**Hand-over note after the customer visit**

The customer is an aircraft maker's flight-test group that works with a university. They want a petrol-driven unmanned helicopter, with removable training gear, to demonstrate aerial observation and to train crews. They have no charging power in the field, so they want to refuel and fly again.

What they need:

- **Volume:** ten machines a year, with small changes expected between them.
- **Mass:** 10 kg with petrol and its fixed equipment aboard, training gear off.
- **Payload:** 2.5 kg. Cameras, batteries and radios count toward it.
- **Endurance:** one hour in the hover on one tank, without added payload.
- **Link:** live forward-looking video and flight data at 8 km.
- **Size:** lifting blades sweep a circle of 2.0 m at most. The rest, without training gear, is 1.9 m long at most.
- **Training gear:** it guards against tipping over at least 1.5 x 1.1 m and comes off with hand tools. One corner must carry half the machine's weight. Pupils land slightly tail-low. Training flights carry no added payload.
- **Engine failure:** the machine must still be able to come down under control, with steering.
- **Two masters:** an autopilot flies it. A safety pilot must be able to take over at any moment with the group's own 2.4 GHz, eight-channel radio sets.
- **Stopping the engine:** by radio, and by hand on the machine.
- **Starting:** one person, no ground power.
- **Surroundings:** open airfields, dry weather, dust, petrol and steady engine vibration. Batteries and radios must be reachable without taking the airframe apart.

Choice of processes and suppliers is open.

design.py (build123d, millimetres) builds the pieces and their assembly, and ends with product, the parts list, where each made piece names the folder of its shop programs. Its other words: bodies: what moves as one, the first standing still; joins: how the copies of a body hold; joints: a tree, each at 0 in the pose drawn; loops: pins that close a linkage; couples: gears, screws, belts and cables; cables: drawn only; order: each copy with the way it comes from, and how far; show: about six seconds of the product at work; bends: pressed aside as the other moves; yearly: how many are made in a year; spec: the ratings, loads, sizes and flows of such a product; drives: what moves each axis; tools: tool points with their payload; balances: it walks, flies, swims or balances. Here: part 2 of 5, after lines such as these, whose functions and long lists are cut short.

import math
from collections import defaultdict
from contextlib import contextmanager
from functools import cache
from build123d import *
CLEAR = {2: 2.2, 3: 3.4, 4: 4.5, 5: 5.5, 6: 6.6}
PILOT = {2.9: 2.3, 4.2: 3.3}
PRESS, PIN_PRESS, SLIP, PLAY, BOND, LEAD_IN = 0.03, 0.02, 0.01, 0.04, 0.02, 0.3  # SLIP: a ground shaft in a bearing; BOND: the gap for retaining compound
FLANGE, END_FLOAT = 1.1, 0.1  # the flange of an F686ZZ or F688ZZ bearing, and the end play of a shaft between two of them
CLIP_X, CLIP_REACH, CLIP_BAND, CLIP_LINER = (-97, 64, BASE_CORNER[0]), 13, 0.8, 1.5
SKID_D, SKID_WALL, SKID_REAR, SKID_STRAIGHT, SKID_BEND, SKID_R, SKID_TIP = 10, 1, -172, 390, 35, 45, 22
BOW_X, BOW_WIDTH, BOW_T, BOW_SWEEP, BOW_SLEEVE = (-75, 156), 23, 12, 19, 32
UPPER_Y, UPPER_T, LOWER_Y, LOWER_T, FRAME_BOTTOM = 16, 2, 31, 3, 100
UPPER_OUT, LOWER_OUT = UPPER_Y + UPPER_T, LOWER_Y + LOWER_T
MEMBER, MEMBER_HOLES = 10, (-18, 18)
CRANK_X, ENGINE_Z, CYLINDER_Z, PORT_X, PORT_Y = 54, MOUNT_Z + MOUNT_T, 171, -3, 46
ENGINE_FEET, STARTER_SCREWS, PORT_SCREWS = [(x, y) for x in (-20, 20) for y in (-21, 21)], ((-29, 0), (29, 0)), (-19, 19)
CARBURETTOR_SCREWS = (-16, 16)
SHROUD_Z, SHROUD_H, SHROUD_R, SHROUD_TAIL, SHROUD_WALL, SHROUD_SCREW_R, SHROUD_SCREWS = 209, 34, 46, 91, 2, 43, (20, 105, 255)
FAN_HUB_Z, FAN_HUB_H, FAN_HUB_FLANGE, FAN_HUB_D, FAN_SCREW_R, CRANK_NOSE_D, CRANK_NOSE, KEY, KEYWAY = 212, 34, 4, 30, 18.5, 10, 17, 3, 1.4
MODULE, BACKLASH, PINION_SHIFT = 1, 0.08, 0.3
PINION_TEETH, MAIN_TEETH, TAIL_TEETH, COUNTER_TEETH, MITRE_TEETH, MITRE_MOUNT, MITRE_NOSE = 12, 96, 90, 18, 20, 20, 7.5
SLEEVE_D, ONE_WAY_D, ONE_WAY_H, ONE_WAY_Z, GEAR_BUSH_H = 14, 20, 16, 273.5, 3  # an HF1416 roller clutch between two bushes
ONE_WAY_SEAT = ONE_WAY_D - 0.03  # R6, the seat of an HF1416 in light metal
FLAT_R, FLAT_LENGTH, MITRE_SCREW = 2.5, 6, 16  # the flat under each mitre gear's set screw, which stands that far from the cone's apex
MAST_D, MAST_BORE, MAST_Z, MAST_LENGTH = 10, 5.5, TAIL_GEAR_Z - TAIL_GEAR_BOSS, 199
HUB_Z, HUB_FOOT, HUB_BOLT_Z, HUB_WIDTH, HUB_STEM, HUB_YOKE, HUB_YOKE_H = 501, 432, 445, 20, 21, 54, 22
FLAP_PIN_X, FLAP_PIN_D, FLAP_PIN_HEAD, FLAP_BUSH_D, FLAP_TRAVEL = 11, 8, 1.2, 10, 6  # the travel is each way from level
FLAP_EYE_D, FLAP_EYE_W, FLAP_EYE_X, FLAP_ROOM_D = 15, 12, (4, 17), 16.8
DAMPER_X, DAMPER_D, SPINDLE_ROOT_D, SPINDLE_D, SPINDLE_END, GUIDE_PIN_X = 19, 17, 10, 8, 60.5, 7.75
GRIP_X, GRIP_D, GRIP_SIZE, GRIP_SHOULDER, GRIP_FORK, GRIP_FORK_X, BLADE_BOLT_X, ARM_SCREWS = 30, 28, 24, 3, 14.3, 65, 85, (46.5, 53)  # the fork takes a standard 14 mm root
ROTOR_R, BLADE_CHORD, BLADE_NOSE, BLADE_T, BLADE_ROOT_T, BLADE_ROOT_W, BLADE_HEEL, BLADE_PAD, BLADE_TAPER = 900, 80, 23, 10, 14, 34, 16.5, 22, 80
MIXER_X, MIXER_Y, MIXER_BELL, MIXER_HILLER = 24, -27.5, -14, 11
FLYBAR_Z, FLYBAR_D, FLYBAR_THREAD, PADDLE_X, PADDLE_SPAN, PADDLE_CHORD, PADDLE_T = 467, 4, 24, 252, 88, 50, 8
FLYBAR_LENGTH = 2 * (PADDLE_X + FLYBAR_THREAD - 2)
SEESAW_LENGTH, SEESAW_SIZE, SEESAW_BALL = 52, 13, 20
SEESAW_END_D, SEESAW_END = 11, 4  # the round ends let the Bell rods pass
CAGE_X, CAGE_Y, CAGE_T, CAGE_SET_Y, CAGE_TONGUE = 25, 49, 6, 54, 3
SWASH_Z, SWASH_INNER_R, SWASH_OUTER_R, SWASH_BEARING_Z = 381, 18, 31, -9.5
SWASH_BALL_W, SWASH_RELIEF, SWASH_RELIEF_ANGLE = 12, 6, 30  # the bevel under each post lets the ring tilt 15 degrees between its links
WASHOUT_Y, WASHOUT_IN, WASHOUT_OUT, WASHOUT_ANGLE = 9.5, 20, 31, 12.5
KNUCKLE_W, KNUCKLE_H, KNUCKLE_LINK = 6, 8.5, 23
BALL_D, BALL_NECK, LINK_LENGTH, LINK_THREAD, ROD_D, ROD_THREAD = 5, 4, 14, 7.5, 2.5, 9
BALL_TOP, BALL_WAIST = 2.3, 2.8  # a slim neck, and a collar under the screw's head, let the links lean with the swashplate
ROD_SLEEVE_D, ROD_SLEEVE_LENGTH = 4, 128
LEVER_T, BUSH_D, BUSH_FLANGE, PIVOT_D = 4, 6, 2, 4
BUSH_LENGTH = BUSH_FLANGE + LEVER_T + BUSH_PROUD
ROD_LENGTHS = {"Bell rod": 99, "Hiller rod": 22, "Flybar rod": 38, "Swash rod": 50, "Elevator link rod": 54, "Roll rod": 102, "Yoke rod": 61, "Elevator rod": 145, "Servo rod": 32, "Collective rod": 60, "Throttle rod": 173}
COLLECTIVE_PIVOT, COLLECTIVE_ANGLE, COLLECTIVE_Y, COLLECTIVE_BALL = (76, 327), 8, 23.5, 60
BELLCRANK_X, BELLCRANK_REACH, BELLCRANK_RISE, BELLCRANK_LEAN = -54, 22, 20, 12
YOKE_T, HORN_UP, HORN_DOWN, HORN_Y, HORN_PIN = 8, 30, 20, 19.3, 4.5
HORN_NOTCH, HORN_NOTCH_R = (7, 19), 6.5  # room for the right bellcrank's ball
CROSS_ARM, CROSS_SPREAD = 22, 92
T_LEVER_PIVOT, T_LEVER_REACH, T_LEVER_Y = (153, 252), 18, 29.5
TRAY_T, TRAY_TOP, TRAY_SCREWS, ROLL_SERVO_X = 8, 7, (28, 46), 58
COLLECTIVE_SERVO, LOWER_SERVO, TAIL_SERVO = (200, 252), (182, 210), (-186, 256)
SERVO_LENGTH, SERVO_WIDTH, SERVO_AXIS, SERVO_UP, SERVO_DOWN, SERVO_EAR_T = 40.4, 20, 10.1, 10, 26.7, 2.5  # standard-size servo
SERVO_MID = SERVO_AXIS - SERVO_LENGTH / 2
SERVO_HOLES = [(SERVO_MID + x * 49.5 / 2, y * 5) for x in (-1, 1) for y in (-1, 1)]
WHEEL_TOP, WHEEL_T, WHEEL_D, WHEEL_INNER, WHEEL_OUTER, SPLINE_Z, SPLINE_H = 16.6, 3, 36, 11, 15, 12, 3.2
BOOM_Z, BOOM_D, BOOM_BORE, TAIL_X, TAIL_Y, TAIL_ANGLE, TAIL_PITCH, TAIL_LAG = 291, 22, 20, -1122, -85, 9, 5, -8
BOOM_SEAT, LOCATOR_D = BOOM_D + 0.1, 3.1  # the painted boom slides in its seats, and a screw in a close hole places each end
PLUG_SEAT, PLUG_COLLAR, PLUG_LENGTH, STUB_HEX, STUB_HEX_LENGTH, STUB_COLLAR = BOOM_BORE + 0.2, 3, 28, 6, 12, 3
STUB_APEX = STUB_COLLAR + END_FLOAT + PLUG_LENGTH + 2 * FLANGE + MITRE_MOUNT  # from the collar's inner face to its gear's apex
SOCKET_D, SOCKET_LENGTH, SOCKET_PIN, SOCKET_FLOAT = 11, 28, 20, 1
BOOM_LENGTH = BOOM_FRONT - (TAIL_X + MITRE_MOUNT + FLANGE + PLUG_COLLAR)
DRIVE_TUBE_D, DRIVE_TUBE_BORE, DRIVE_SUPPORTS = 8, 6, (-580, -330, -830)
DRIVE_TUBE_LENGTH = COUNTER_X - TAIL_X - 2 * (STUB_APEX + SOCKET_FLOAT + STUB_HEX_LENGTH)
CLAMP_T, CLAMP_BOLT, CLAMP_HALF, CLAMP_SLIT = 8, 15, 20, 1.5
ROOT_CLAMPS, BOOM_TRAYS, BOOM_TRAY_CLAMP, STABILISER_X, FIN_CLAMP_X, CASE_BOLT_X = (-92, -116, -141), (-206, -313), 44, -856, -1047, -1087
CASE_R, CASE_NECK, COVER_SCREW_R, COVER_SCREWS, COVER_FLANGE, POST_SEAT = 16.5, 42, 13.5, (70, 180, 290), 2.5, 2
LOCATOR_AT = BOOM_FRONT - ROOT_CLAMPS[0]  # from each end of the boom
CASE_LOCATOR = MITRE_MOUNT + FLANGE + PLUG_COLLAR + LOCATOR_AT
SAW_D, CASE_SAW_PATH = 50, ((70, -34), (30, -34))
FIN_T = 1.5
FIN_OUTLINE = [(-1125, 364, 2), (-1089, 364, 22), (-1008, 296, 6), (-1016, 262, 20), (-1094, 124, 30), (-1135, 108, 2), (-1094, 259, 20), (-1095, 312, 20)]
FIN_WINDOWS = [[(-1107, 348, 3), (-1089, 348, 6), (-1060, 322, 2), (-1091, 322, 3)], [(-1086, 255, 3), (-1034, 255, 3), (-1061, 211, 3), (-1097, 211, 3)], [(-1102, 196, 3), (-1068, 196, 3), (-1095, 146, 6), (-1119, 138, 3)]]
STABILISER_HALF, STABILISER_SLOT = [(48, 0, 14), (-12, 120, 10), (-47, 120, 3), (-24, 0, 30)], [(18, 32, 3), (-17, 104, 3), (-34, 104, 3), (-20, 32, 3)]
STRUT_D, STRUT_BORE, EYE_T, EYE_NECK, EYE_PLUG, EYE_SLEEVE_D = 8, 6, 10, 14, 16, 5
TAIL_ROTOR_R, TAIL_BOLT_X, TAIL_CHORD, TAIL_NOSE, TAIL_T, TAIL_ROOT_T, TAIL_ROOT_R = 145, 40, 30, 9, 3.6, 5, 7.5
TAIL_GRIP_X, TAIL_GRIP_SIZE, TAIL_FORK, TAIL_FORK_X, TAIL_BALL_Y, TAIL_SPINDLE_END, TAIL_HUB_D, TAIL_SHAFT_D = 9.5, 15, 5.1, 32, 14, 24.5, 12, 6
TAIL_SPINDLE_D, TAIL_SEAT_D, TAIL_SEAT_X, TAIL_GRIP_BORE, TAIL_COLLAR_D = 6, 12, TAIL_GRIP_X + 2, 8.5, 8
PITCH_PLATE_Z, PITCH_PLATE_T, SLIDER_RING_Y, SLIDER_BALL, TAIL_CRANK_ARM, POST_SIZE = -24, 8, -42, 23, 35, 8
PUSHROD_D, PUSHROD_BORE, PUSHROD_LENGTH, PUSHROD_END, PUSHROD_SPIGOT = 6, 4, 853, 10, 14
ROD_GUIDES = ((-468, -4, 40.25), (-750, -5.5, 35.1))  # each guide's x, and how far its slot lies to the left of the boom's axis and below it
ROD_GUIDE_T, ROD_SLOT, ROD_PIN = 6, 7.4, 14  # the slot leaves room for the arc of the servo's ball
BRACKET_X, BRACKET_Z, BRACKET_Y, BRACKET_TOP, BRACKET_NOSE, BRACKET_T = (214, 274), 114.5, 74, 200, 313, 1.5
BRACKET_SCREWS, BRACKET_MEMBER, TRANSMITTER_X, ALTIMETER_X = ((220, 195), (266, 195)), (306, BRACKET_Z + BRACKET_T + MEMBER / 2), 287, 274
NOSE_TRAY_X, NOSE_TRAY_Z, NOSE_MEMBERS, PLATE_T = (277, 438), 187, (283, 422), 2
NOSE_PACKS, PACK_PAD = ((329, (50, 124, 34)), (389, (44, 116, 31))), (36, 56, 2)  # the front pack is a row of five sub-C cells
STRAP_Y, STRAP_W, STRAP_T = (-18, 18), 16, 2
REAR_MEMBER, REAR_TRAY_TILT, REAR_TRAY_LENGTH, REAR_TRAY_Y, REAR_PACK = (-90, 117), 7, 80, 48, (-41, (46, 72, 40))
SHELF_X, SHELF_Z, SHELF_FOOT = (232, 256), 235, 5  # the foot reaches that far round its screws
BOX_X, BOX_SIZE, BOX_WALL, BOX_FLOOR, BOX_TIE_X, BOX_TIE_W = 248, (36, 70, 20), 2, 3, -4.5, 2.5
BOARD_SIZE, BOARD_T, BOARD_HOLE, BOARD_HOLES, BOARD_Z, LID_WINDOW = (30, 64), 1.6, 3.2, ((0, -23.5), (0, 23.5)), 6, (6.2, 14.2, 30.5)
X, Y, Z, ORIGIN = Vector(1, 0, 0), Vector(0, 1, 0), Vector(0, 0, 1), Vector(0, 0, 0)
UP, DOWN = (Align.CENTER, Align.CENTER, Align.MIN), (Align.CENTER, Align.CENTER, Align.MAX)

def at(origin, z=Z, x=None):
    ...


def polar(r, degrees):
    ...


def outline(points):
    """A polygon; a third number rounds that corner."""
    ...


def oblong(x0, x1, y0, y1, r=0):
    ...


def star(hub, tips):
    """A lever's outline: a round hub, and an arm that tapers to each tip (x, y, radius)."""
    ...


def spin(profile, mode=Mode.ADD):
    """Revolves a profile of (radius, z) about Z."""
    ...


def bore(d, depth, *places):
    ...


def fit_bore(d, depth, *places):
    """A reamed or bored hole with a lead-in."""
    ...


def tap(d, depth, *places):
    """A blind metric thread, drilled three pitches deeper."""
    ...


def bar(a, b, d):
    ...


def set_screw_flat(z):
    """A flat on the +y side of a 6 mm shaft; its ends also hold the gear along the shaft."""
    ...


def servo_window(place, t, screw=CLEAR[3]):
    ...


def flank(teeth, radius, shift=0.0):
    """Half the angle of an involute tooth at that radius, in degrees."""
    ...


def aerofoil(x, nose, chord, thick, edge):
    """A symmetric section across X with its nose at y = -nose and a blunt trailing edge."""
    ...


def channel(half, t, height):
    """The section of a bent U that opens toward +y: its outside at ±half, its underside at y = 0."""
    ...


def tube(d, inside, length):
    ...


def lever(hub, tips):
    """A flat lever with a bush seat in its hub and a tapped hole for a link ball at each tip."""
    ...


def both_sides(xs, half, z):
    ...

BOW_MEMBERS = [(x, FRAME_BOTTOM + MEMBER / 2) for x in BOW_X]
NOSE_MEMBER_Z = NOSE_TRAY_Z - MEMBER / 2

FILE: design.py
def make_pitch_arm():
    side, back = -GRIP_SIZE / 2, ARM_SCREWS[1] + 4
    with BuildPart() as part:
        extrude(outline([(back, side), (37, side, 3), (30, MIXER_Y + 4.5, 3), (MIXER_X, MIXER_Y + 4.5), (MIXER_X, MIXER_Y - 4.5), (33, MIXER_Y - 4.5, 4), (41, side - 4.5, 3), (back, side - 4.5, 2)]), 4, both=True)
        bore(CLEAR[3], 4.5, *[at((x, side - 4.5, 0), -Y) for x in ARM_SCREWS])
        tap(3, 5, at((MIXER_X, MIXER_Y, 0), -X))
    return part.part


def make_mixing_lever():
    return lever(5, [(MIXER_BELL, 0), (MIXER_HILLER, 0)])


def make_seesaw():
    half, side = SEESAW_LENGTH / 2, SEESAW_SIZE / 2
    with BuildPart() as part:
        extrude(Plane.XZ * oblong(-side, side, -side, side), half - SEESAW_END, both=True)
        bar((0, -half, 0), (0, half, 0), SEESAW_END_D)
        bore(FLYBAR_D + 0.5, SEESAW_LENGTH, at((0, half, 0), Y))
        fit_bore(9 + BOND, 4, at((0, half, 0), Y), at((0, -half, 0), -Y))  # seats of two 684 bearings
        bore(7, 4.2, at((0, half, 0), Y), at((0, -half, 0), -Y))  # clears their inner rings
        bore(3, SEESAW_SIZE, at((side, 0, 0), X))
        bore(2, side, *[at((s * side, -s * SEESAW_BALL, 0), s * X) for s in (-1, 1)])
    return part.part


def make_flybar_frame():
    boss, inner_x, inner_y, end = SEESAW_LENGTH / 2 + 0.5, CAGE_X - LEVER_T, CAGE_Y - 5, CAGE_SET_Y + 4
    rim = [(CAGE_X, CAGE_Y, 7), (6, CAGE_Y, 3), (6, end, 1), (-6, end, 1), (-6, CAGE_Y, 3), (-CAGE_X, CAGE_Y, 7)]
    window = [(inner_x, inner_y, 3.5), (CAGE_TONGUE, inner_y, 3.5), (CAGE_TONGUE, boss), (-CAGE_TONGUE, boss), (-CAGE_TONGUE, inner_y, 3.5), (-inner_x, inner_y, 3.5)]
    with BuildPart() as part:
        for half, mode in ((rim, Mode.ADD), (window, Mode.SUBTRACT)):
            extrude(outline(half + [(-p[0], -p[1], *p[2:]) for p in half]), CAGE_T / 2, both=True, mode=mode)
        fit_bore(FLYBAR_D + 0.05, end, at((0, end, 0), Y), at((0, -end, 0), -Y))
        bore(3, 6, *[at((s * 6, s * CAGE_SET_Y, 0), s * X) for s in (-1, 1)])
        bore(2, LEVER_T, *[at((s * CAGE_X, 0, 0), s * X) for s in (-1, 1)])
    return part.part


def make_flybar():
    return tube(FLYBAR_D, 0, FLYBAR_LENGTH)


def make_swash_inner_ring():
    low, seat = SWASH_BEARING_Z, (25 - BOND) / 2
    with BuildPart() as part:
        spin([(8.75, low), (12.2, low), (seat, low + 0.3), (seat, low + 4), (13.5, low + 4), (13.5, -3.5), (SWASH_INNER_R, -3.5), (SWASH_INNER_R, 3), (SWASH_INNER_R - 0.5, 3.5), (8.75, 3.5)])  # a 6705 bearing sits on its foot
        fit_bore(22 + BOND, 7, Pos(Z=3.5))  # seat of the swashplate's spherical bearing, 22 x 7
        tap(2, 4.5, *[at((*polar(SWASH_INNER_R, a), 0), polar(1, a)) for a in range(0, 360, 90)])
    return part.part


def make_swash_outer_ring():
    low, top, post = SWASH_BEARING_Z - 1, SWASH_BEARING_Z + 4, SWASH_OUTER_R - LEVER_T
    with BuildPart() as part:
        with BuildSketch(Plane.XY.offset(low)) as plan:
            Circle(19)
            Rectangle(2 * SWASH_OUTER_R, 7)
            Rectangle(7, 2 * SWASH_OUTER_R)
            fillet([v for v in plan.vertices() if abs(math.hypot(v.X, v.Y) - 19) < 0.01], 4)
        extrude(amount=top - low)
        with BuildSketch(Plane.XY.offset(top)):
            with PolarLocations(post + LEVER_T / 2, 4):
                Rectangle(LEVER_T, 7)
        extrude(amount=3 - top)
        inset = SWASH_RELIEF * math.tan(math.radians(SWASH_RELIEF_ANGLE))
        bevel = Plane.XZ * outline([(SWASH_OUTER_R - inset, low), (SWASH_OUTER_R, low), (SWASH_OUTER_R, low + SWASH_RELIEF)])
        for a in range(0, 360, 90):
            extrude(Rot(Z=a) * bevel, 4, both=True, mode=Mode.SUBTRACT)
        fit_bore(32 + BOND, 4, Pos(Z=top))  # seat of a 6705 bearing
        bore(30, top - low, Pos(Z=top))
        bore(2, LEVER_T, *[at((*polar(SWASH_OUTER_R, a), 0), polar(1, a)) for a in range(0, 360, 90)])
    return part.part


def make_washout_slider():
    with BuildPart() as part:
        extrude(Pos(Z=-5) * oblong(-HUB_STEM / 2, HUB_STEM / 2, -WASHOUT_Y, WASHOUT_Y, 4), 14)
        fit_bore(MAST_D + 0.05, 14, Pos(Z=9))
        fit_bore(2.1, 14, *[(x, 0, 9) for x in (-GUIDE_PIN_X, GUIDE_PIN_X)])
        bore(3, 2 * WASHOUT_Y, at((0, WASHOUT_Y, 0), Y))
    return part.part


def make_washout_arm():
    boss = WASHOUT_Y + BUSH_FLANGE - KNUCKLE_W / 2 - 0.05
    with BuildPart() as part:
        extrude(star(5, [(WASHOUT_IN, 0, 3.5), (-WASHOUT_OUT, 0, 3.5)]), LEVER_T)
        extrude(Pos(WASHOUT_IN, 0) * Face(Wire.make_circle(3.2)), -boss)
        fit_bore(BUSH_D, LEVER_T, Pos(Z=LEVER_T))
        bore(2, LEVER_T, (-WASHOUT_OUT, 0, LEVER_T))
        tap(3, 6, at((WASHOUT_IN, 0, -boss), -Z))
    return part.part


def make_knuckle():
    with BuildPart() as part:
        with BuildSketch():
            Circle(3.75)
            Rectangle(7.5, KNUCKLE_H, align=(Align.CENTER, Align.MIN))
        extrude(amount=KNUCKLE_W / 2, both=True)
        fit_bore(PIVOT_D, KNUCKLE_W, Pos(Z=KNUCKLE_W / 2))
        bore(ROD_D, KNUCKLE_H, at((0, KNUCKLE_H, 0), Y))
    return part.part


# Control levers


def make_pivot_bush():
    r, top = BUSH_D / 2 + PRESS / 2, BUSH_LENGTH - BUSH_FLANGE
    with BuildPart() as part:
        spin([(PIVOT_D / 2, -BUSH_FLANGE), (4, -BUSH_FLANGE), (4, 0), (r, 0), (r, top - 0.3), (r - 0.3, top), (PIVOT_D / 2, top)])
    return part.part


def make_collective_arm():
    with BuildPart() as part:
        extrude(star(9, [(-COLLECTIVE_PIVOT[0], 0, 7.5), (COLLECTIVE_BALL + 6, 1, 7)]), LEVER_T)
        fit_bore(BUSH_D, LEVER_T, Pos(Z=LEVER_T))
        fit_bore(9 + BOND, LEVER_T, (-COLLECTIVE_PIVOT[0], 0, LEVER_T))  # seat of a 684 bearing
        bore(3, LEVER_T, (BELLCRANK_X, 0, LEVER_T))
        bore(2, LEVER_T, (COLLECTIVE_BALL, 0, LEVER_T))
        bore(CLEAR[3], LEVER_T, *[(x, TRAY_TOP - TRAY_T / 2, LEVER_T) for x in TRAY_SCREWS])
    return part.part


def make_servo_tray():
    with BuildPart() as part:
        extrude(oblong(SERVO_MID - 29, SERVO_MID + 29, -COLLECTIVE_Y, COLLECTIVE_Y, 3), -TRAY_T)
        servo_window(Pos(), TRAY_T, 3)
        bore(10, TRAY_T, (COLLECTIVE_BALL - ROLL_SERVO_X, -COLLECTIVE_Y - 4, 0))  # room for the tip of the link ball's screw
        tap(3, 7, *both_sides([x - ROLL_SERVO_X for x in TRAY_SCREWS], COLLECTIVE_Y, -TRAY_T / 2))
    return part.part


def make_elevator_yoke():
    reach, web, left = SWASH_OUTER_R + BALL_NECK, KNUCKLE_W / 2 + 0.05, COLLECTIVE_Y - 0.2
    with BuildPart() as part:
        extrude(outline([(reach + 4, web, 1), (reach + 4, web + 6, 1), (14, 12, 3), (7, 12, 3), (7, left), (-7, left), (-7, 12, 3), (-14, 12, 4), (-14, -web, 3),
                         (-reach - 4, -web, 1), (-reach - 4, -web - 6, 1), (-14, -12, 3), (-7, -12, 3), (-7, -HORN_Y), (7, -HORN_Y), (7, -12, 3), (14, -12, 4), (14, web, 3)]), YOKE_T / 2, both=True)
        extrude(oblong(-9, 9, -7, 7, 4), YOKE_T / 2, both=True, mode=Mode.SUBTRACT)
        fit_bore(PIVOT_D - PIN_PRESS, left + HORN_Y, at((0, left, 0), Y), at((0, -HORN_Y, 0), -Y))
        fit_bore(2 + BOND, 7, at((HORN_PIN, -HORN_Y, 0), -Y))
        bore(3, 7, *[at((s * reach, s * web, 0), -s * Y) for s in (-1, 1)])
    return part.part


def make_elevator_horn():
    with BuildPart() as part:
        extrude(star(7.5, [(0, HORN_UP, 3.5), (0, -HORN_DOWN, 3.5)]), LEVER_T)
        with BuildSketch(), Locations(HORN_NOTCH):
            Circle(HORN_NOTCH_R)
        extrude(amount=LEVER_T, mode=Mode.SUBTRACT)
        fit_bore(PIVOT_D - PIN_PRESS, LEVER_T, at(ORIGIN, -Z))
        fit_bore(2 + BOND, LEVER_T, at((HORN_PIN, 0, 0), -Z))
        bore(2, LEVER_T, (0, HORN_UP, LEVER_T), (0, -HORN_DOWN, LEVER_T))
    return part.part


BELLCRANK_TIPS = [(-BELLCRANK_REACH, 0), polar(BELLCRANK_RISE, 90 + BELLCRANK_LEAN)]
ELEVATOR_LINE = math.degrees(math.atan2(LOWER_SERVO[1] - COLLECTIVE_PIVOT[1], LOWER_SERVO[0] - COLLECTIVE_PIVOT[0]))
CROSS_TIPS = [polar(CROSS_ARM, ELEVATOR_LINE + s * CROSS_SPREAD) for s in (1, -1)]


def make_roll_bellcrank():
    return lever(6, BELLCRANK_TIPS)


def make_cross_lever():
    return lever(8, [(0, HORN_UP), (0, -HORN_DOWN), *CROSS_TIPS])


def make_t_lever():
    return lever(6, [(-T_LEVER_REACH, 0), (0, WHEEL_INNER), (0, -WHEEL_INNER)])


def make_link_rod(name):
    return tube(ROD_D, 0, ROD_LENGTHS[name])


def make_rod_sleeve():
    """Bonded on an elevator rod, it lifts the rod's first mode to 260 Hz, clear of the engine's 187."""
    return tube(ROD_SLEEVE_D, ROD_D + 0.1, ROD_SLEEVE_LENGTH)


# Boom and tail


def make_boom():
    with BuildPart() as part:
        add(tube(BOOM_D, BOOM_BORE, BOOM_LENGTH))
        fit_bore(PLUG_SEAT, PLUG_LENGTH, Pos(Z=BOOM_LENGTH), at(ORIGIN, -Z))  # seats of the plugs
        bore(LOCATOR_D, BOOM_D / 2, at((BOOM_D / 2, 0, LOCATOR_AT), X), at((-BOOM_D / 2, 0, BOOM_LENGTH - LOCATOR_AT), -X))
    return part.part


def make_boom_plug():
    r, collar = PLUG_SEAT / 2 - 0.03, BOOM_D / 2 - 0.1
    with BuildPart() as part:
        spin([(0, 0), (collar, 0), (collar, PLUG_COLLAR), (r, PLUG_COLLAR), (r, PLUG_LENGTH - 0.5), (r - 0.5, PLUG_LENGTH), (0, PLUG_LENGTH)])
        fit_bore(13 + BOND, PLUG_LENGTH, Pos(Z=PLUG_LENGTH), at(ORIGIN, -Z))  # seat of two F686 bearings
        bore(3, r, at((r, 0, PLUG_COLLAR + LOCATOR_AT), X))
    return part.part


def make_drive_tube():
    with BuildPart() as part:
        add(tube(DRIVE_TUBE_D - PLAY, DRIVE_TUBE_BORE, DRIVE_TUBE_LENGTH))  # three 688 bearings are bonded on it
        bore(2 + BOND, DRIVE_TUBE_D, *[at((0, DRIVE_TUBE_D / 2, z), Y) for z in (SOCKET_PIN - STUB_HEX_LENGTH, DRIVE_TUBE_LENGTH + STUB_HEX_LENGTH - SOCKET_PIN)])
    return part.part


def make_drive_socket():
    """Bonded and pinned on the drive tube, it slides on a stub's hexagon: the tube floats, and draws out once a plug is unscrewed."""
    with BuildPart() as part:
        Cylinder(SOCKET_D / 2, SOCKET_LENGTH, align=UP)
        fit_bore(DRIVE_TUBE_D, SOCKET_LENGTH - STUB_HEX_LENGTH, Pos(Z=SOCKET_LENGTH))
        with BuildSketch():
            RegularPolygon(STUB_HEX / 2, 6, major_radius=False)
        extrude(amount=STUB_HEX_LENGTH, mode=Mode.SUBTRACT)
        bore(2 + BOND, SOCKET_D, at((0, SOCKET_D / 2, SOCKET_PIN), Y))
    return part.part


def make_drive_stub():
    r, corner, end = 3 - SLIP / 2, 3.5, STUB_APEX - MITRE_NOSE - 0.5
    with BuildPart() as part:
        with BuildSketch():
            RegularPolygon(STUB_HEX / 2 - 0.03, 6, major_radius=False)
        extrude(amount=-STUB_HEX_LENGTH)
        spin([(0, -STUB_HEX_LENGTH), (corner - 0.8, -STUB_HEX_LENGTH), (corner, 1.4 - STUB_HEX_LENGTH), (corner, 0), (0, 0)], Mode.INTERSECT)
        spin([(0, 0), (4, 0), (4, STUB_COLLAR), (r, STUB_COLLAR), (r, end - 0.3), (r - 0.3, end), (0, end)])
        set_screw_flat(STUB_APEX - MITRE_SCREW)
    return part.part


def rod_slot(aside, drop):
    """The place of a guide's slot; its mouth, on +x, faces the lower right, from where the pushrod comes in."""
    return Pos(aside, drop) * Rot(Z=135)


def rod_guide(aside, drop):
    """A ring on the boom, z toward the tail and y down. A pin across the slot's mouth keeps the pushrod in."""
    slot, r, half, t = rod_slot(aside, drop), ROD_SLOT / 2, ROD_PIN / 2, ROD_GUIDE_T
    with BuildPart() as part:
        extrude(star(BOOM_D / 2 + 3, [(aside, drop, half)]), t / 2, both=True)
        extrude(slot * outline([(0, -half), (r + 4, -half, 2), (r + 4, half, 2), (0, half)]), t / 2, both=True)
        fit_bore(BOOM_SEAT, t, Pos(Z=t / 2), at((0, 0, -t / 2), -Z))
        extrude(slot * outline([(-r, -r, 3), (r + 5, -r), (r + 5, r), (-r, r, 3)]), t / 2, both=True, mode=Mode.SUBTRACT)
        bore(2 + BOND, ROD_PIN, slot * at((r + 1, half, 0), Y))
    return part.part


def make_front_rod_guide():
    return rod_guide(*ROD_GUIDES[0][1:])


def make_rear_rod_guide():
    return rod_guide(*ROD_GUIDES[1][1:])


def make_boom_clamp():
    with BuildPart() as part:
        extrude(outline([(-UPPER_Y, -CLAMP_HALF, 1.5), (UPPER_Y, -CLAMP_HALF, 1.5), (UPPER_Y, CLAMP_HALF, 1.5), (-UPPER_Y, CLAMP_HALF, 1.5)]), CLAMP_T / 2, both=True)
        fit_bore(BOOM_SEAT, CLAMP_T, Pos(Z=CLAMP_T / 2), at((0, 0, -CLAMP_T / 2), -Z))
        extrude(oblong(-CLAMP_SLIT / 2, CLAMP_SLIT / 2, -CLAMP_HALF, 0), CLAMP_T / 2, both=True, mode=Mode.SUBTRACT)
        bore(CLEAR[3], 2 * UPPER_Y, *[at((UPPER_Y, s * CLAMP_BOLT, 0), X) for s in (-1, 1)])
        bore(LOCATOR_D, UPPER_Y, at((UPPER_Y, 0, 0), X))
    return part.part


POST_GROOVE = (CASE_BOLT_X - TAIL_X - POST_SIZE / 2 - 0.05, CASE_BOLT_X - TAIL_X + POST_SIZE / 2 + 0.05, -CLAMP_HALF - 4, POST_SIZE - CLAMP_BOLT, 2.2)


def make_tail_case():
    """x forward from the tail shaft, y up, z along the shaft."""
    lug, half = CASE_BOLT_X - TAIL_X, UPPER_Y
    with BuildPart() as part:
        with BuildSketch():
            Circle(CASE_R)
            add(outline([(0, -CASE_R), (lug - 12, -CASE_R + 2, 7), (lug - 6, -CLAMP_HALF, 3), (CASE_NECK, -CLAMP_HALF, 2), (CASE_NECK, CLAMP_HALF, 2), (lug - 6, CLAMP_HALF, 3), (lug - 12, CASE_R - 2, 7), (0, CASE_R)]))
        extrude(amount=half, both=True)
        fit_bore(BOOM_D, 2 * half, Pos(Z=half), at((0, 0, -half), -Z))
        fit_bore(BOOM_SEAT, CASE_NECK - BOOM_D / 4, at((CASE_NECK, 0, 0), X))
        bore(LOCATOR_D, half, (CASE_LOCATOR, 0, half))
        extrude(Pos(Z=half) * oblong(*POST_GROOVE), -POST_SEAT, mode=Mode.SUBTRACT)  # it keeps the bellcrank's post from turning
        with BuildSketch():  # the slit that a saw leaves
            SlotArc(Edge.make_line(*CASE_SAW_PATH), SAW_D)
        extrude(amount=CLAMP_SLIT / 2, both=True, mode=Mode.SUBTRACT)
        bore(CLEAR[3], 2 * half, *[(lug, s * CLAMP_BOLT, half) for s in (-1, 1)])
        tap(2, 6, *[at((*polar(COVER_SCREW_R, a), s * half), s * Z) for a in COVER_SCREWS for s in (-1, 1)])
    return part.part


def make_case_cover():
    spigot, seat = BOOM_D / 2 - PLAY / 2, MITRE_MOUNT + FLANGE - UPPER_Y
    with BuildPart() as part:
        spin([(9, -2), (spigot - 0.3, -2), (spigot, -1.7), (spigot, 0), (CASE_R, 0), (CASE_R, COVER_FLANGE), (11, COVER_FLANGE), (11, seat + 2), (9, seat + 4), (0, seat + 4), (0, seat), (9, seat)])
        fit_bore(13 + BOND, 4, at((0, 0, seat), -Z))  # seat of an F686 bearing
        bore(CLEAR[2], COVER_FLANGE, *[(*polar(COVER_SCREW_R, a), COVER_FLANGE) for a in COVER_SCREWS])
    return part.part


def make_tail_shaft():
    """Its collar lies between the gear and the right bearing, so that it can't leave the case."""
    r, end, collar, shoulder = (TAIL_SHAFT_D - SLIP) / 2, TAIL_HUB_D / 2 - TAIL_Y, TAIL_COLLAR_D / 2, MITRE_MOUNT - END_FLOAT
    with BuildPart() as part:
        spin([(0, -25), (r - 0.3, -25), (r, -24.7), (r, -MITRE_NOSE), (collar, -MITRE_NOSE), (collar, shoulder), (r, shoulder), (r, end - 0.3), (r - 0.3, end), (0, end)])
        bore(3.1, TAIL_SHAFT_D, at((0, TAIL_SHAFT_D / 2, -TAIL_Y), Y))  # the hub's two set screws meet in it
        set_screw_flat(-MITRE_SCREW)
    return part.part


def make_tail_hub():
    r = (TAIL_SPINDLE_D - SLIP) / 2
    half = [(0, TAIL_SPINDLE_END), (r - 0.3, TAIL_SPINDLE_END), (r, TAIL_SPINDLE_END - 0.3), (r, TAIL_SEAT_X - END_FLOAT), (3.75, TAIL_SEAT_X - END_FLOAT), (3.75, TAIL_GRIP_X - 0.5), (TAIL_HUB_D / 2, 6)]
    with BuildPart() as part:
        spin(half + [(x, -z) for x, z in half[::-1]])
        tap(3, 8, Pos(Z=TAIL_SPINDLE_END), at((0, 0, -TAIL_SPINDLE_END), -Z))
        bore(TAIL_SHAFT_D, TAIL_HUB_D, at((TAIL_HUB_D / 2, 0, 0), X))
        bore(3, TAIL_HUB_D, at((0, TAIL_HUB_D / 2, 0), Y))
    return part.part


def make_tail_grip():
    half, end, gap = TAIL_GRIP_SIZE / 2, TAIL_BOLT_X + 5, TAIL_FORK / 2
    with BuildPart() as part:
        extrude(Plane.YZ.offset(TAIL_GRIP_X) * oblong(-half, half, -half, half, 3.5), end - TAIL_GRIP_X)
        extrude(Plane.YZ.offset(TAIL_GRIP_X) * outline([(0, -half), (3.2, -half, 3), (TAIL_BALL_Y + 3.2, -2.4, 2), (TAIL_BALL_Y + 3.2, 2.4, 2), (3.2, half, 3), (0, half)]), LEVER_T)
        extrude(Plane.XZ * oblong(TAIL_FORK_X, end, -gap, gap), half, both=True, mode=Mode.SUBTRACT)
        fit_bore(TAIL_SEAT_D + BOND, end - TAIL_SEAT_X, at((end, 0, 0), X))  # seat of two MR126 bearings and an F6-12M thrust bearing
        bore(TAIL_GRIP_BORE, end - TAIL_GRIP_X, at((end, 0, 0), X))
        bore(3.1, TAIL_GRIP_SIZE, (TAIL_BOLT_X, 0, half))
        bore(2, LEVER_T, at((TAIL_GRIP_X, TAIL_BALL_Y, 0), -X))
    return part.part


def make_tail_slider():
    """z = 0 in the middle of its bearing, +z toward the rotor."""
    plate = SLIDER_RING_Y - TAIL_Y + PITCH_PLATE_Z - PITCH_PLATE_T / 2
    end, hole = plate + PITCH_PLATE_T, TAIL_SHAFT_D / 2 + 0.025
    with BuildPart() as part:
        spin([(hole, -3), (3.7, -3), (4 - BOND / 2, -2.7), (4 - BOND / 2, 2.5), (5, 2.5), (5, plate), (4 + PRESS / 2, plate), (4 + PRESS / 2, end - 0.3), (3.7, end), (hole, end)])
    return part.part


def make_slider_ring():
    with BuildPart() as part:
        with BuildSketch():
            add(star(10.5, [(0, BALL_NECK - SLIDER_BALL, 3.5)]))
            add(oblong(-10, 10, -SLIDER_BALL - 5, BALL_NECK - SLIDER_BALL), mode=Mode.SUBTRACT)
        extrude(amount=2.5, both=True)
        fit_bore(16 + BOND, 5, Pos(Z=2.5))  # seat of a 688 bearing
        tap(2, 4.5, at((0, BALL_NECK - SLIDER_BALL, 0), -Y))
    return part.part


def make_pitch_plate():
    web = TAIL_GRIP_X - BALL_NECK - KNUCKLE_W / 2 - 0.05
    with BuildPart() as part:
        with BuildSketch() as plan:
            Circle(6.5)
            Rectangle(2 * web, 2 * TAIL_BALL_Y + 7)
            fillet([v for v in plan.vertices() if abs(math.hypot(v.X, v.Y) - 6.5) < 0.01], 3)
        extrude(amount=PITCH_PLATE_T / 2, both=True)
        fit_bore(8, PITCH_PLATE_T, at((0, 0, -PITCH_PLATE_T / 2), -Z))
        bore(3, 2 * web, *[at((web, s * TAIL_BALL_Y, 0), X) for s in (-1, 1)])
    return part.part


def make_bellcrank_post():
    length = -SLIDER_RING_Y - UPPER_Y
    with BuildPart() as part:
        extrude(Plane.YZ * oblong(-length - 4, POST_SEAT, -POST_SIZE / 2, POST_SIZE / 2), POST_SIZE / 2, both=True)
        tap(3, 10, at((0, POST_SEAT, 0), Y))
        bore(3, POST_SIZE, (0, -length, POST_SIZE / 2))
    return part.part


def make_tail_bellcrank():
    with BuildPart() as part:
        extrude(star(6, [(TAIL_X - CASE_BOLT_X, 0, 5), (0, -TAIL_CRANK_ARM, 3.5)]), LEVER_T)
        fit_bore(BUSH_D, LEVER_T, Pos(Z=LEVER_T))
        fit_bore(7, LEVER_T, (TAIL_X - CASE_BOLT_X, 0, LEVER_T))
        bore(2, LEVER_T, (0, -TAIL_CRANK_ARM, LEVER_T))
    return part.part


def make_pushrod_end():
    r, spigot = PUSHROD_D / 2, PUSHROD_BORE / 2 - 0.1
    with BuildPart() as part:
        spin([(0, -PUSHROD_SPIGOT), (spigot - 0.3, -PUSHROD_SPIGOT), (spigot, 0.3 - PUSHROD_SPIGOT), (spigot, 0), (r, 0), (r, PUSHROD_END), (0, PUSHROD_END)])
        tap(ROD_D, 7, Pos(Z=PUSHROD_END))
    return part.part


def make_tail_servo_plate():
    x, z, low = *TAIL_SERVO, BOOM_Z - CLAMP_BOLT
    with BuildPart() as part:
        extrude(outline([(x - 22, z - 25, 4), (x, z - 25, 4), (x + 9, z - 16, 4), (x + 46, z - 16, 8), (ROOT_CLAMPS[1] + 5, low - 7, 3), (ROOT_CLAMPS[1] + 5, low + 5, 3), (x + 32, low + 5, 4), (x + 28, z + 14, 4), (x - 22, z + 14, 4)]), PLATE_T)
        servo_window(Pos(x, z, PLATE_T) * Rot(Z=180), PLATE_T)
        bore(CLEAR[3], PLATE_T, *[(bolt, low, PLATE_T) for bolt in ROOT_CLAMPS[1:]])
    return part.part


def make_fin():
    with BuildPart() as part:
        extrude(outline(FIN_OUTLINE), FIN_T)
        for window in FIN_WINDOWS:
            extrude(outline(window), FIN_T, mode=Mode.SUBTRACT)
        bore(CLEAR[3], FIN_T, *[(x, BOOM_Z + s * CLAMP_BOLT, FIN_T) for x in (CASE_BOLT_X, FIN_CLAMP_X) for s in (-1, 1)])
    return part.part


def make_stabiliser():
    with BuildPart() as part:
        extrude(outline(STABILISER_HALF + [(x, -y, r) for x, y, r in STABILISER_HALF[2:0:-1]]), FIN_T)
        for s in (-1, 1):
            extrude(outline([(x, s * y, r) for x, y, r in STABILISER_SLOT]), FIN_T, mode=Mode.SUBTRACT)
        bore(CLEAR[3], FIN_T, *[(0, s * CLAMP_BOLT, FIN_T) for s in (-1, 1)])
    return part.part


STRUT_FRONT = Vector(BOW_X[0], LOWER_OUT + EYE_T / 2, BOW_MEMBERS[0][1])
STRUT_REAR = Vector(STABILISER_X, CLAMP_BOLT, BOOM_Z - UPPER_Y - EYE_T / 2)
STRUT_WAY = (STRUT_REAR - STRUT_FRONT).normalized()
STRUT_LENGTH = round((STRUT_REAR - STRUT_FRONT).length - 2 * EYE_NECK, 1)


def make_boom_strut():
    return tube(STRUT_D, STRUT_BORE, STRUT_LENGTH)


def strut_eye(rise):
    """An eye about Z whose plug runs toward +x and climbs by that sine."""
    way = Vector(math.sqrt(1 - rise**2), 0, rise)
    with BuildPart() as part:
        extrude(star(4.9, [(8, 0, 2.5)]), EYE_T / 2, both=True)
        with Locations(at(way * 7, way)):
            Cone(2.4, STRUT_D / 2, EYE_NECK - 7, align=UP)
        bar(way * EYE_NECK, way * (EYE_NECK + EYE_PLUG), STRUT_BORE - 0.2)
        bore(EYE_SLEEVE_D + 0.2, EYE_T, Pos(Z=EYE_T / 2))  # a metal sleeve takes the screw's force
    return part.part


def make_front_strut_eye():
    return strut_eye(-STRUT_WAY.Y)


def make_rear_strut_eye():
    return strut_eye(STRUT_WAY.Z)


# Trays and the switch-over board


def make_boom_tray():
    with BuildPart() as part:
        extrude(oblong(-52, 52, -24, 24, 4), PLATE_T)
        bore(CLEAR[3], PLATE_T, *[(a * BOOM_TRAY_CLAMP, b * CLAMP_BOLT, PLATE_T) for a in (-1, 1) for b in (-1, 1)])
    return part.part


def strap_slots(x, length, t):
    for side in (-1, 1):
        for y in STRAP_Y:
            extrude(Pos(x + side * (length + STRAP_T) / 2, y) * oblong(-1.5, 1.5, -STRAP_W / 2 - 1, STRAP_W / 2 + 1, 0.8), t, mode=Mode.SUBTRACT)


def make_nose_tray():
    (rear, tip), half = NOSE_TRAY_X, LOWER_Y - 0.5
    with BuildPart() as part:
        extrude(outline([(rear, -half, 2), (tip - 10, -half, 6), (tip, -12, 6), (tip, 12, 6), (tip - 10, half, 6), (rear, half, 2)]), PLATE_T)
        for x, size in NOSE_PACKS:
            strap_slots(x, size[0], PLATE_T)
        bore(CLEAR[3], PLATE_T, *[(x, y, PLATE_T) for x in NOSE_MEMBERS for y in MEMBER_HOLES])
    return part.part

BRACE_RUN = Vector(NOSE_MEMBERS[1] - BRACKET_MEMBER[0], NOSE_MEMBER_Z - BRACKET_MEMBER[1])


def make_nose_brace():
    with BuildPart() as part:
        extrude(star(5, [(BRACE_RUN.length, 0, 4.9)]) + outline([(8, -4), (BRACE_RUN.length - 20, -4), (BRACE_RUN.length - 20, 4), (22, 12, 6), (8, 4)]), PLATE_T)
        bore(CLEAR[3], PLATE_T, Pos(Z=PLATE_T), (BRACE_RUN.length, 0, PLATE_T))
    return part.part


def make_payload_bracket():
    (rear, front), t = BRACKET_X, BRACKET_T
    with BuildPart() as part:
        extrude(Plane.YZ.offset(rear) * channel(BRACKET_Y + t, t, BRACKET_TOP - BRACKET_Z), front - rear)
        extrude(outline([(front, -44), (BRACKET_NOSE, -35, 4), (BRACKET_NOSE, 35, 4), (front, 44)]), t)
        bore(CLEAR[3], 2 * (BRACKET_Y + t), *[at((x, BRACKET_Y + t, z - BRACKET_Z), Y) for x, z in BRACKET_SCREWS])
        bore(CLEAR[3], t, *[(x, y, t) for x in (BRACKET_MEMBER[0], TRANSMITTER_X) for y in MEMBER_HOLES])
    return part.part


def make_battery_tray():
    """Its origin lies on the underside, over the cross member; the flanges point down."""
    t, rear, front = BRACKET_T, 7 - REAR_TRAY_LENGTH, -10
    with BuildPart() as part:
        extrude(at((rear, 0, t), X, -Y) * channel(REAR_TRAY_Y, t, 20), front - rear)
        extrude(Plane.XZ * outline([(rear, -8), (front, -19), (rear, -19)]), REAR_TRAY_Y, both=True, mode=Mode.SUBTRACT)
        extrude(outline([(front, 0.5 - LOWER_Y), (6, 0.5 - LOWER_Y, 3), (6, LOWER_Y - 0.5, 3), (front, LOWER_Y - 0.5)]), t)
        strap_slots(REAR_PACK[0], REAR_PACK[1][0], t)
        bore(CLEAR[3], t, *[(0, y, t) for y in MEMBER_HOLES])
    return part.part


def make_unit_shelf():
    """A bridge between the lower frames; z = 0 lies under its web."""
    (rear, front), t = SHELF_X, BRACKET_T
    (first, z), (last, _) = [(x, z + t - SHELF_Z) for x, z in BRACKET_SCREWS]
    low, high, ends = z - SHELF_FOOT, z + SHELF_FOOT, (first - SHELF_FOOT, last + SHELF_FOOT)
    with BuildPart() as part:
        extrude(at((ends[0], 0, t), X, -Y) * channel(LOWER_Y, t, t - low), ends[1] - ends[0])
        flank = [(rear, t), (rear, high, 2), (ends[0], high, 2), (ends[0], low, 2), (ends[1], low, 2), (ends[1], high, 2), (front, high, 2), (front, t)]
        extrude(Plane.XZ * outline(flank), LOWER_Y, both=True, mode=Mode.INTERSECT)
        bore(CLEAR[3], 2 * LOWER_Y, *[at((x, LOWER_Y, z), Y) for x in (first, last)])
        bore(BOARD_HOLE, t, *[(BOX_X + x, y, t) for x, y in BOARD_HOLES])
    return part.part


def box_plan(inset, r):
    length, width, _ = BOX_SIZE
    return oblong(inset - length / 2, length / 2 - inset, inset - width / 2, width / 2 - inset, r)


def make_board_box():
    _, width, high = BOX_SIZE
    with BuildPart() as part:
        extrude(box_plan(0, 4), high)
        extrude(Pos(Z=BOARD_Z) * box_plan(BOX_WALL, 2), high, mode=Mode.SUBTRACT)
        extrude(Pos(Z=BOX_FLOOR) * box_plan(2 * BOX_WALL, 2), high, mode=Mode.SUBTRACT)  # it leaves a ledge under the board's edge
        with Locations(*BOARD_HOLES):
            Cylinder(3.3, BOARD_Z, align=UP)
        bore(BOARD_HOLE, BOARD_Z, *[(*p, BOARD_Z) for p in BOARD_HOLES])
        with Locations((BOX_TIE_X, 0)):
            Box(BOX_TIE_W + 0.5, width, 1.3, align=UP, mode=Mode.SUBTRACT)  # the tie's groove
    return part.part


def make_box_lid():
    """Two screws from under the shelf draw its posts down on the board."""
    (inner, outer, half), post = LID_WINDOW, BOX_SIZE[2] - BOARD_Z - BOARD_T
    with BuildPart() as part:
        extrude(box_plan(0, 4), BOX_WALL)
        chamfer(part.faces().sort_by(Axis.Z)[-1].edges(), 0.8)
        for x0, x1 in ((-outer, -inner), (inner, outer)):
            extrude(oblong(x0, x1, -half, half, 1.5), BOX_WALL, mode=Mode.SUBTRACT)  # the plugs go in and out here
        with Locations(*BOARD_HOLES):
            Cylinder(3.3, post, align=DOWN)
        bore(PILOT[2.9], 9, *[at((*p, -post), -Z) for p in BOARD_HOLES])
    return part.part


def make_switch_board():
    with BuildPart() as part:
        with BuildSketch():
            Rectangle(*BOARD_SIZE)
        extrude(amount=BOARD_T)
        bore(BOARD_HOLE, BOARD_T, *[(*p, BOARD_T) for p in BOARD_HOLES])
    return part.part


# Standard parts

CAP_HEAD, KEY_SIZE, NUT = {2: 3.8, 2.5: 4.5, 3: 5.5, 4: 7, 5: 8.5, 6: 10}, {2: 1.5, 2.5: 2, 3: 2.5, 4: 3, 5: 4, 6: 5}, {3: (5.5, 4), 4: (7, 5), 5: (8, 6.2), 6: (10, 8)}
BEARINGS = {"683": (3, 7, 3, 4.3), "684": (4, 9, 4, 5.6), "688": (8, 16, 5, 10.6), "6900": (10, 22, 6, 13.8), "6705": (25, 32, 4, 27.4), "MR126": (6, 12, 4, 8), "F686": (6, 13, 5, 8.2), "F688": (8, 16, 5, 10.6)}
BALL_RIB = 0.035  # of the outside diameter


def socket(flats, top, depth):
    with BuildSketch(Plane.XY.offset(top)) as sketch:
        RegularPolygon(flats / 2, 6, major_radius=False)
    extrude(sketch.sketch, -depth, mode=Mode.SUBTRACT)


def make_screw(d, length):
    with BuildPart() as part:
        spin([(0, -length), (d / 2, -length), (d / 2, 0), (CAP_HEAD[d] / 2, 0), (CAP_HEAD[d] / 2, d), (0, d)])
        socket(KEY_SIZE[d], d, 0.55 * d)
    return part.part


def make_button_screw(d, length):
    with BuildPart() as part:
        spin([(0, -length), (d / 2, -length), (d / 2, 0), (0.95 * d, 0), (0.95 * d, 0.1 * d), (0.75 * d, 0.35 * d), (0.4 * d, 0.55 * d), (0, 0.55 * d)])
        socket(d / 2 + 0.5, 0.55 * d, 0.35 * d)
    return part.part


def make_countersunk_screw(d, length):
    with BuildPart() as part:
        spin([(0, -length), (d / 2, -length), (d / 2, -0.62 * d), (1.12 * d, 0), (0, 0)])
        socket(d / 2 + 0.5, 0, 0.44 * d)
    return part.part


def make_set_screw(d, length):
    with BuildPart() as part:
        spin([(0, -length), (0.38 * d, -length), (d / 2, 0.12 * d - length), (d / 2, 0), (0, 0)])
        socket(d / 2, 0, 1.5)
    return part.part


def make_tapping_screw(d, length):
    with BuildPart() as part:
        spin([(0, -length), (0.1 * d, -length), (d / 2, 0.8 * d - length), (d / 2, 0), (0.95 * d, 0), (0.95 * d, 0.48 * d), (0.62 * d, 0.83 * d), (0, 0.83 * d)])
        with Locations(Pos(Z=0.83 * d), Pos(Z=0.83 * d) * Rot(Z=90)):
            Box(d, 0.22 * d, 0.45 * d, align=DOWN, mode=Mode.SUBTRACT)
    return part.part


def make_shoulder_screw(top):
    """Its origin is where the shoulder seats."""
    with BuildPart() as part:
        spin([(0, -4), (1.5, -4), (1.5, 0), (PIVOT_D / 2 - PLAY / 2, 0), (PIVOT_D / 2 - PLAY / 2, top), (3.5, top), (3.5, top + 3), (0, top + 3)])
        socket(2, top + 3, 1.8)
    return part.part


def make_lock_nut(d):
    flats, high = NUT[d]
    with BuildPart() as part:
        with BuildSketch():
            RegularPolygon(flats / 2, 6, major_radius=False)
        extrude(amount=0.65 * high)
        Cylinder(0.46 * flats, high, align=UP)
        bore(d, high, Pos(Z=high))
    return part.part


def make_shim(inside, outside, t):
    return tube(outside, inside + 0.1, t)


def make_dowel(d, length):
    with BuildPart() as part:
        spin([(0, 0), (0.4 * d, 0), (d / 2, 0.1 * d), (d / 2, length - 0.1 * d), (0.4 * d, length), (0, length)])
    return part.part


def make_washer(d):
    return tube(*{3: (7, 3.2, 0.5), 4: (9, 4.3, 0.8), 5: (10, 5.3, 1)}[d])


def make_thick_washer():
    return tube(12.5, 6.4, 3)


def make_magnet(d, t):
    return tube(d, 0, t)


def make_thin_nut(d):
    with BuildPart() as part:
        with BuildSketch():
            RegularPolygon(NUT[d][0] / 2, 6, major_radius=False)
            Circle(d / 2, mode=Mode.SUBTRACT)
        extrude(amount=d / 2)
    return part.part


def make_key():
    with BuildPart() as part:
        Box(KEY, KEY, 12, align=UP)
    return part.part


def make_damper_ring():
    return tube(DAMPER_D, SPINDLE_ROOT_D, HUB_YOKE / 2 - DAMPER_X)


def make_flap_bush():
    return tube(FLAP_BUSH_D + PRESS, FLAP_PIN_D + 0.02, FLAP_EYE_W)


def make_circlip():
    with BuildPart() as part:
        add(tube(10.6, 7.6, 0.8))
        with Locations((5.2, 0)):
            Box(2.8, 5, 0.8, align=UP)
            Box(5, 1, 0.8, align=UP, mode=Mode.SUBTRACT)
    return part.part


def make_inner_ring(size):
    inside, outside, width, split_d = BEARINGS[size]
    with BuildPart() as part:
        Cylinder(split_d / 2, width, align=UP)
        with Locations(Pos(Z=width / 2)):
            Cylinder(split_d / 2 + BALL_RIB * outside, 1.2)
        bore(inside, width, Pos(Z=width))
    return part.part


def make_outer_ring(size):
    _, outside, width, split_d = BEARINGS[size]
    with BuildPart() as part:
        add(tube(outside, split_d + 0.2, width))
        bore(split_d + 2 * BALL_RIB * outside + 0.2, 1.3, Pos(Z=width / 2 + 0.65))
        if size.startswith("F"):
            add(tube(outside + 2, outside - 1, FLANGE))
    return part.part


def make_pilot_bearing():
    return tube(13, 6, 5)


def make_thrust_washer(inside, outside, height):
    """One half of a thrust bearing: a washer with its share of the balls or needles."""
    return tube(outside - 0.2, inside + 0.1, height)


def make_one_way_bearing():
    return tube(ONE_WAY_SEAT + 0.08, SLEEVE_D, ONE_WAY_H)  # the drawn cup shrinks to size in its seat


def make_swash_ball():
    with BuildPart() as part:
        Sphere(9)
        Box(18, 18, SWASH_BALL_W, mode=Mode.INTERSECT)
        bore(MAST_D + 0.04, SWASH_BALL_W, Pos(Z=SWASH_BALL_W / 2))
    return part.part


def make_swash_race():
    with BuildPart() as part:
        Cylinder(11, 7)
        Sphere(9.04, mode=Mode.SUBTRACT)
    return part.part


def make_link_ball():
    """It stands on z = 0."""
    r, top = BALL_WAIST / 2, BALL_NECK + BALL_TOP
    with BuildPart() as part:
        with Locations(Pos(Z=BALL_NECK)):
            Sphere(BALL_D / 2)
        spin([(0, 0), (1.5, 0), (r, BALL_NECK - BALL_D / 2), (r, top), (0, top)])
        bore(BALL_D, 1, Pos(Z=top + 1))
        bore(2.05, top, Pos(Z=top))
    return part.part


def make_ball_link():
    """Its eye lies about X at the origin, its shank along +z."""
    with BuildPart() as part:
        Cylinder(3.75, 2.4, rotation=(0, 90, 0))
        spin([(0, 3), (1.1, 3), (2.2, 7.5), (2.2, LINK_LENGTH), (0, LINK_LENGTH)])
        Sphere(BALL_D / 2 + 0.04, rotation=(0, 90, 0), mode=Mode.SUBTRACT)
        bore(ROD_D, LINK_THREAD, Pos(Z=LINK_LENGTH))
    return part.part


def make_ball_cup():
    with BuildPart() as part:
        Cylinder(3.54, 2.4)
        Sphere(BALL_D / 2 + 0.04, mode=Mode.SUBTRACT)
    return part.part


def make_mitre_gear():
    """The pitch cone's apex is the origin, the hub lies on +z, and a tooth stands on +x."""
    r, slant, inner = MODULE * MITRE_TEETH / 2, math.sqrt(0.5), 0.65
    back = r / slant
    cone = lambda out: (r + out * slant, r - out * slant)
    small = lambda p: (p[0] * inner, p[1] * inner)
    sides = [(back + out, 180 / (2 * back) - flank(2 * back, back + out) + 0.15) for out in (-1.25, -0.6, 0, 0.6, 1.2)]
    gap = [polar(radius, s * angle) for s in (1, -1) for radius, angle in sides[::s]]
    ends = [Face(Wire.make_polygon([Vector(cone(u - back)[0], v, cone(u - back)[1]) * k for u, v in gap])) for k in (0.6, 1.05)]
    with BuildPart() as part:
        spin([(3, MITRE_NOSE), (5.5, MITRE_NOSE), small(cone(1)), cone(1), (8, 12), (8, MITRE_MOUNT - 0.3), (4, MITRE_MOUNT - 0.3), (4, MITRE_MOUNT), (3, MITRE_MOUNT)])
        with PolarLocations(0, MITRE_TEETH, 180 / MITRE_TEETH):
            add(Solid.make_loft([end.outer_wire() for end in ends], ruled=True), mode=Mode.SUBTRACT)
        bore(4, 8, at((0, 8, MITRE_SCREW), Y))
    return part.part


def make_bearing_holder():
    with BuildPart() as part:
        spin([(7, -4), (BOOM_BORE / 2 - 0.5, -4), (BOOM_BORE / 2 + 0.1, -3), (BOOM_BORE / 2 + 0.1, 8), (BOOM_BORE / 2 - 0.5, 9), (7, 9), (7, 5), (8, 5), (8, 0), (7, 0)])
    return part.part


def make_clip_band():
    r, b, end = SKID_D / 2 + CLIP_LINER + CLIP_BAND / 2, 1.5 + CLIP_BAND / 2, CLIP_REACH + 6
    centre, upper = r + CLIP_BAND / 2, 1.5 * CLIP_BAND + 0.02
    fall = math.degrees(math.asin((centre - upper - b) / (r + b)))
    knee = polar(r + b, fall)[0]
    with BuildPart() as part:
        with BuildLine(Plane.XZ) as path:
            Line((end, CLIP_BAND / 2), (0, CLIP_BAND / 2))
            CenterArc((0, centre), r, -90, -270 - fall)
            CenterArc((knee, upper + b), b, 180 - fall, 90 + fall)
            Line((knee, upper), (end, upper))
        with BuildSketch(Plane((end, 0, CLIP_BAND / 2), Y, -X)):
            Rectangle(12, CLIP_BAND)
        sweep(path=path.line)
        bore(5.3, 3, (CLIP_REACH, 0, 3))
    return part.part


def make_clip_liner():
    r = SKID_D / 2 + CLIP_LINER
    with BuildPart() as part:
        with BuildSketch(Plane.YZ) as lining:
            add(oblong(-7.2, 7.2, -0.8, CLIP_BAND + CLIP_LINER))
            add(oblong(-6.05, 6.05, -0.05, CLIP_BAND + 0.05), mode=Mode.SUBTRACT)
            add(oblong(-4, 4, -1, 0), mode=Mode.SUBTRACT)
        revolve(lining.sketch, Axis((0, 0, r + CLIP_BAND), Y), 285)
        split(bisect_by=Plane.XY)
    return part.part


# Bought units


def block(length, width, height, r):
    with BuildPart() as part:
        Box(length, width, height, align=UP)
        fillet(part.edges(), r)
    return part.part


def make_main_blade():
    tip, half = ROTOR_R - BLADE_BOLT_X, BLADE_ROOT_W / 2
    root = [aerofoil(x, half, BLADE_ROOT_W, half, half / 2) for x in (-BLADE_HEEL - 1, BLADE_PAD)]
    span = [aerofoil(x, BLADE_NOSE, BLADE_CHORD, BLADE_T, 1.2) for x in (BLADE_TAPER, tip)]
    with BuildPart() as part:
        loft(root + span, ruled=True)
        with BuildSketch():
            Circle(BLADE_HEEL)  # the round heel lets the blade fold
            side = [(0, BLADE_HEEL), (BLADE_PAD / 2, half + 1), (BLADE_PAD, BLADE_CHORD), (tip, BLADE_CHORD)]
            Polygon(*[(x, -y) for x, y in side], *side[::-1], align=None)
        extrude(amount=BLADE_ROOT_T / 2, both=True, mode=Mode.INTERSECT)
        bore(5.1, BLADE_ROOT_T, Pos(Z=BLADE_ROOT_T / 2))
    return part.part


def make_paddle():
    with BuildPart() as part:
        loft([aerofoil(x, 14, PADDLE_CHORD, PADDLE_T, 1.2) for x in (0, PADDLE_SPAN)], ruled=True)
        bar(ORIGIN, (12, 0, 0), 9)
        bore(FLYBAR_D, FLYBAR_THREAD, at(ORIGIN, -X))
    return part.part


def make_tail_blade():
    tip, t = TAIL_ROTOR_R - TAIL_BOLT_X, TAIL_ROOT_T
    with BuildPart() as part:
        loft([aerofoil(x, TAIL_NOSE, TAIL_CHORD, TAIL_T, 0.9) for x in (8, tip)], ruled=True)
        extrude(outline([(8, -TAIL_NOSE - 1), (tip, -TAIL_NOSE - 1, 10), (tip, TAIL_CHORD - TAIL_NOSE + 0.5, 3), (16, TAIL_CHORD - TAIL_NOSE + 0.5), (8, 6)]), t, both=True, mode=Mode.INTERSECT)
        extrude(star(TAIL_ROOT_R, [(16, 0, 4)]), t / 2, both=True)
        bore(3.1, t, Pos(Z=t / 2))
    return part.part


def make_tail_pushrod():
    """A stock carbon tube that runs between the struts in two guides. Without them its first mode would be 32 Hz, near the rotor's 23, and it would buckle at 80 N."""
    return tube(PUSHROD_D, PUSHROD_BORE, PUSHROD_LENGTH)


def make_servo_case():
    with BuildPart() as part:
        extrude(Pos(SERVO_MID, 0, -SERVO_DOWN) * oblong(-SERVO_LENGTH / 2, SERVO_LENGTH / 2, -SERVO_WIDTH / 2, SERVO_WIDTH / 2, 1), SERVO_UP + SERVO_DOWN)
        extrude(Pos(SERVO_MID, 0) * oblong(-27.25, 27.25, -SERVO_WIDTH / 2, SERVO_WIDTH / 2, 1.6), SERVO_EAR_T)
        bore(3.2, SERVO_EAR_T, *[(*p, SERVO_EAR_T) for p in SERVO_HOLES])
        extrude(Pos(Z=SERVO_UP) * star(6.5, [(-8, 0, 5)]), 1.6)
        bore(6, 4, Pos(Z=SERVO_UP + 1.6))
    return part.part


WHEEL_HOLES = [(WHEEL_INNER, 0), (-WHEEL_INNER, 0), (0, WHEEL_OUTER), (0, -WHEEL_OUTER)]


def spline(play=0.0):
    """A servo's 25-tooth output spline."""
    return outline([polar((2.6 if k % 2 else 2.95) + play, 360 * k / 50) for k in range(50)])


def make_servo_output():
    with BuildPart() as part:
        spin([(0, 7.7), (2.95, 7.7), (2.95, SPLINE_Z), (0, SPLINE_Z)])
        extrude(Pos(Z=SPLINE_Z) * spline(), SPLINE_H)
        bore(3, 6, Pos(Z=SPLINE_Z + SPLINE_H))
    return part.part


def make_servo_wheel():
    under = WHEEL_TOP - WHEEL_T
    with BuildPart() as part:
        spin([(1.6, SPLINE_Z), (4.5, SPLINE_Z), (4.5, under), (WHEEL_D / 2, under), (WHEEL_D / 2, WHEEL_TOP), (1.6, WHEEL_TOP)])
        extrude(Pos(Z=SPLINE_Z) * spline(0.01), SPLINE_H, mode=Mode.SUBTRACT)
        bore(2, WHEEL_T, *[(*p, WHEEL_TOP) for p in WHEEL_HOLES])
    return part.part


SHROUD_SEAT, PORT = SHROUD_Z - ENGINE_Z, (PORT_X - CRANK_X, CYLINDER_Z - ENGINE_Z)
EXHAUST_HOLES = [at((PORT[0], -PORT_Y, PORT[1] + d), -Y) for d in PORT_SCREWS]
INTAKE_HOLES = [at((PORT[0] + d, PORT_Y, PORT[1]), Y) for d in CARBURETTOR_SCREWS]


def make_engine():
    x, z = PORT
    with BuildPart() as part:
        extrude(oblong(-30, 30, -29, 29, 6), 14)
        spin([(0, 0), (29, 0), (29, 32), (24, 38), (29, 44, 4), (29, 88, 4), (18, 96), (18, SHROUD_SEAT - 3), (SHROUD_R, SHROUD_SEAT - 3), (SHROUD_R, SHROUD_SEAT), (0, SHROUD_SEAT)])
        bar((0, 0, z), (-100, 0, z), 42)
        for k in range(11):  # cooling fins
            extrude(Plane.YZ.offset(-40 - 6 * k) * oblong(-28, 28, z - 30, z + 30, 9), 2)
        bar((-100, 0, z), (-126, 0, z), 13)  # spark plug and cap
        bar((-126, 0, z), (-146, 0, z), 17)
        extrude(Plane.XZ * oblong(x - 12, x + 12, z - 26, z + 26, 8), PORT_Y)
        extrude(Plane.XZ * oblong(x - 22, x + 22, z - 12, z + 12, 8), -PORT_Y)
        with Locations((33, -12, 62)):  # ignition coil
            add(block(18, 28, 36, 3))
        bore(13, 24, at((x, -PORT_Y, z), -Y), at((x, PORT_Y, z), Y))
        bore(12.1, SHROUD_SEAT, Pos(Z=SHROUD_SEAT))
        bore(5, 13, *EXHAUST_HOLES, *INTAKE_HOLES, *[at((*p, 0), -Z) for p in ENGINE_FEET])
        bore(3.2, 3, *[(*polar(SHROUD_SCREW_R, a), SHROUD_SEAT) for a in SHROUD_SCREWS])
    return part.part
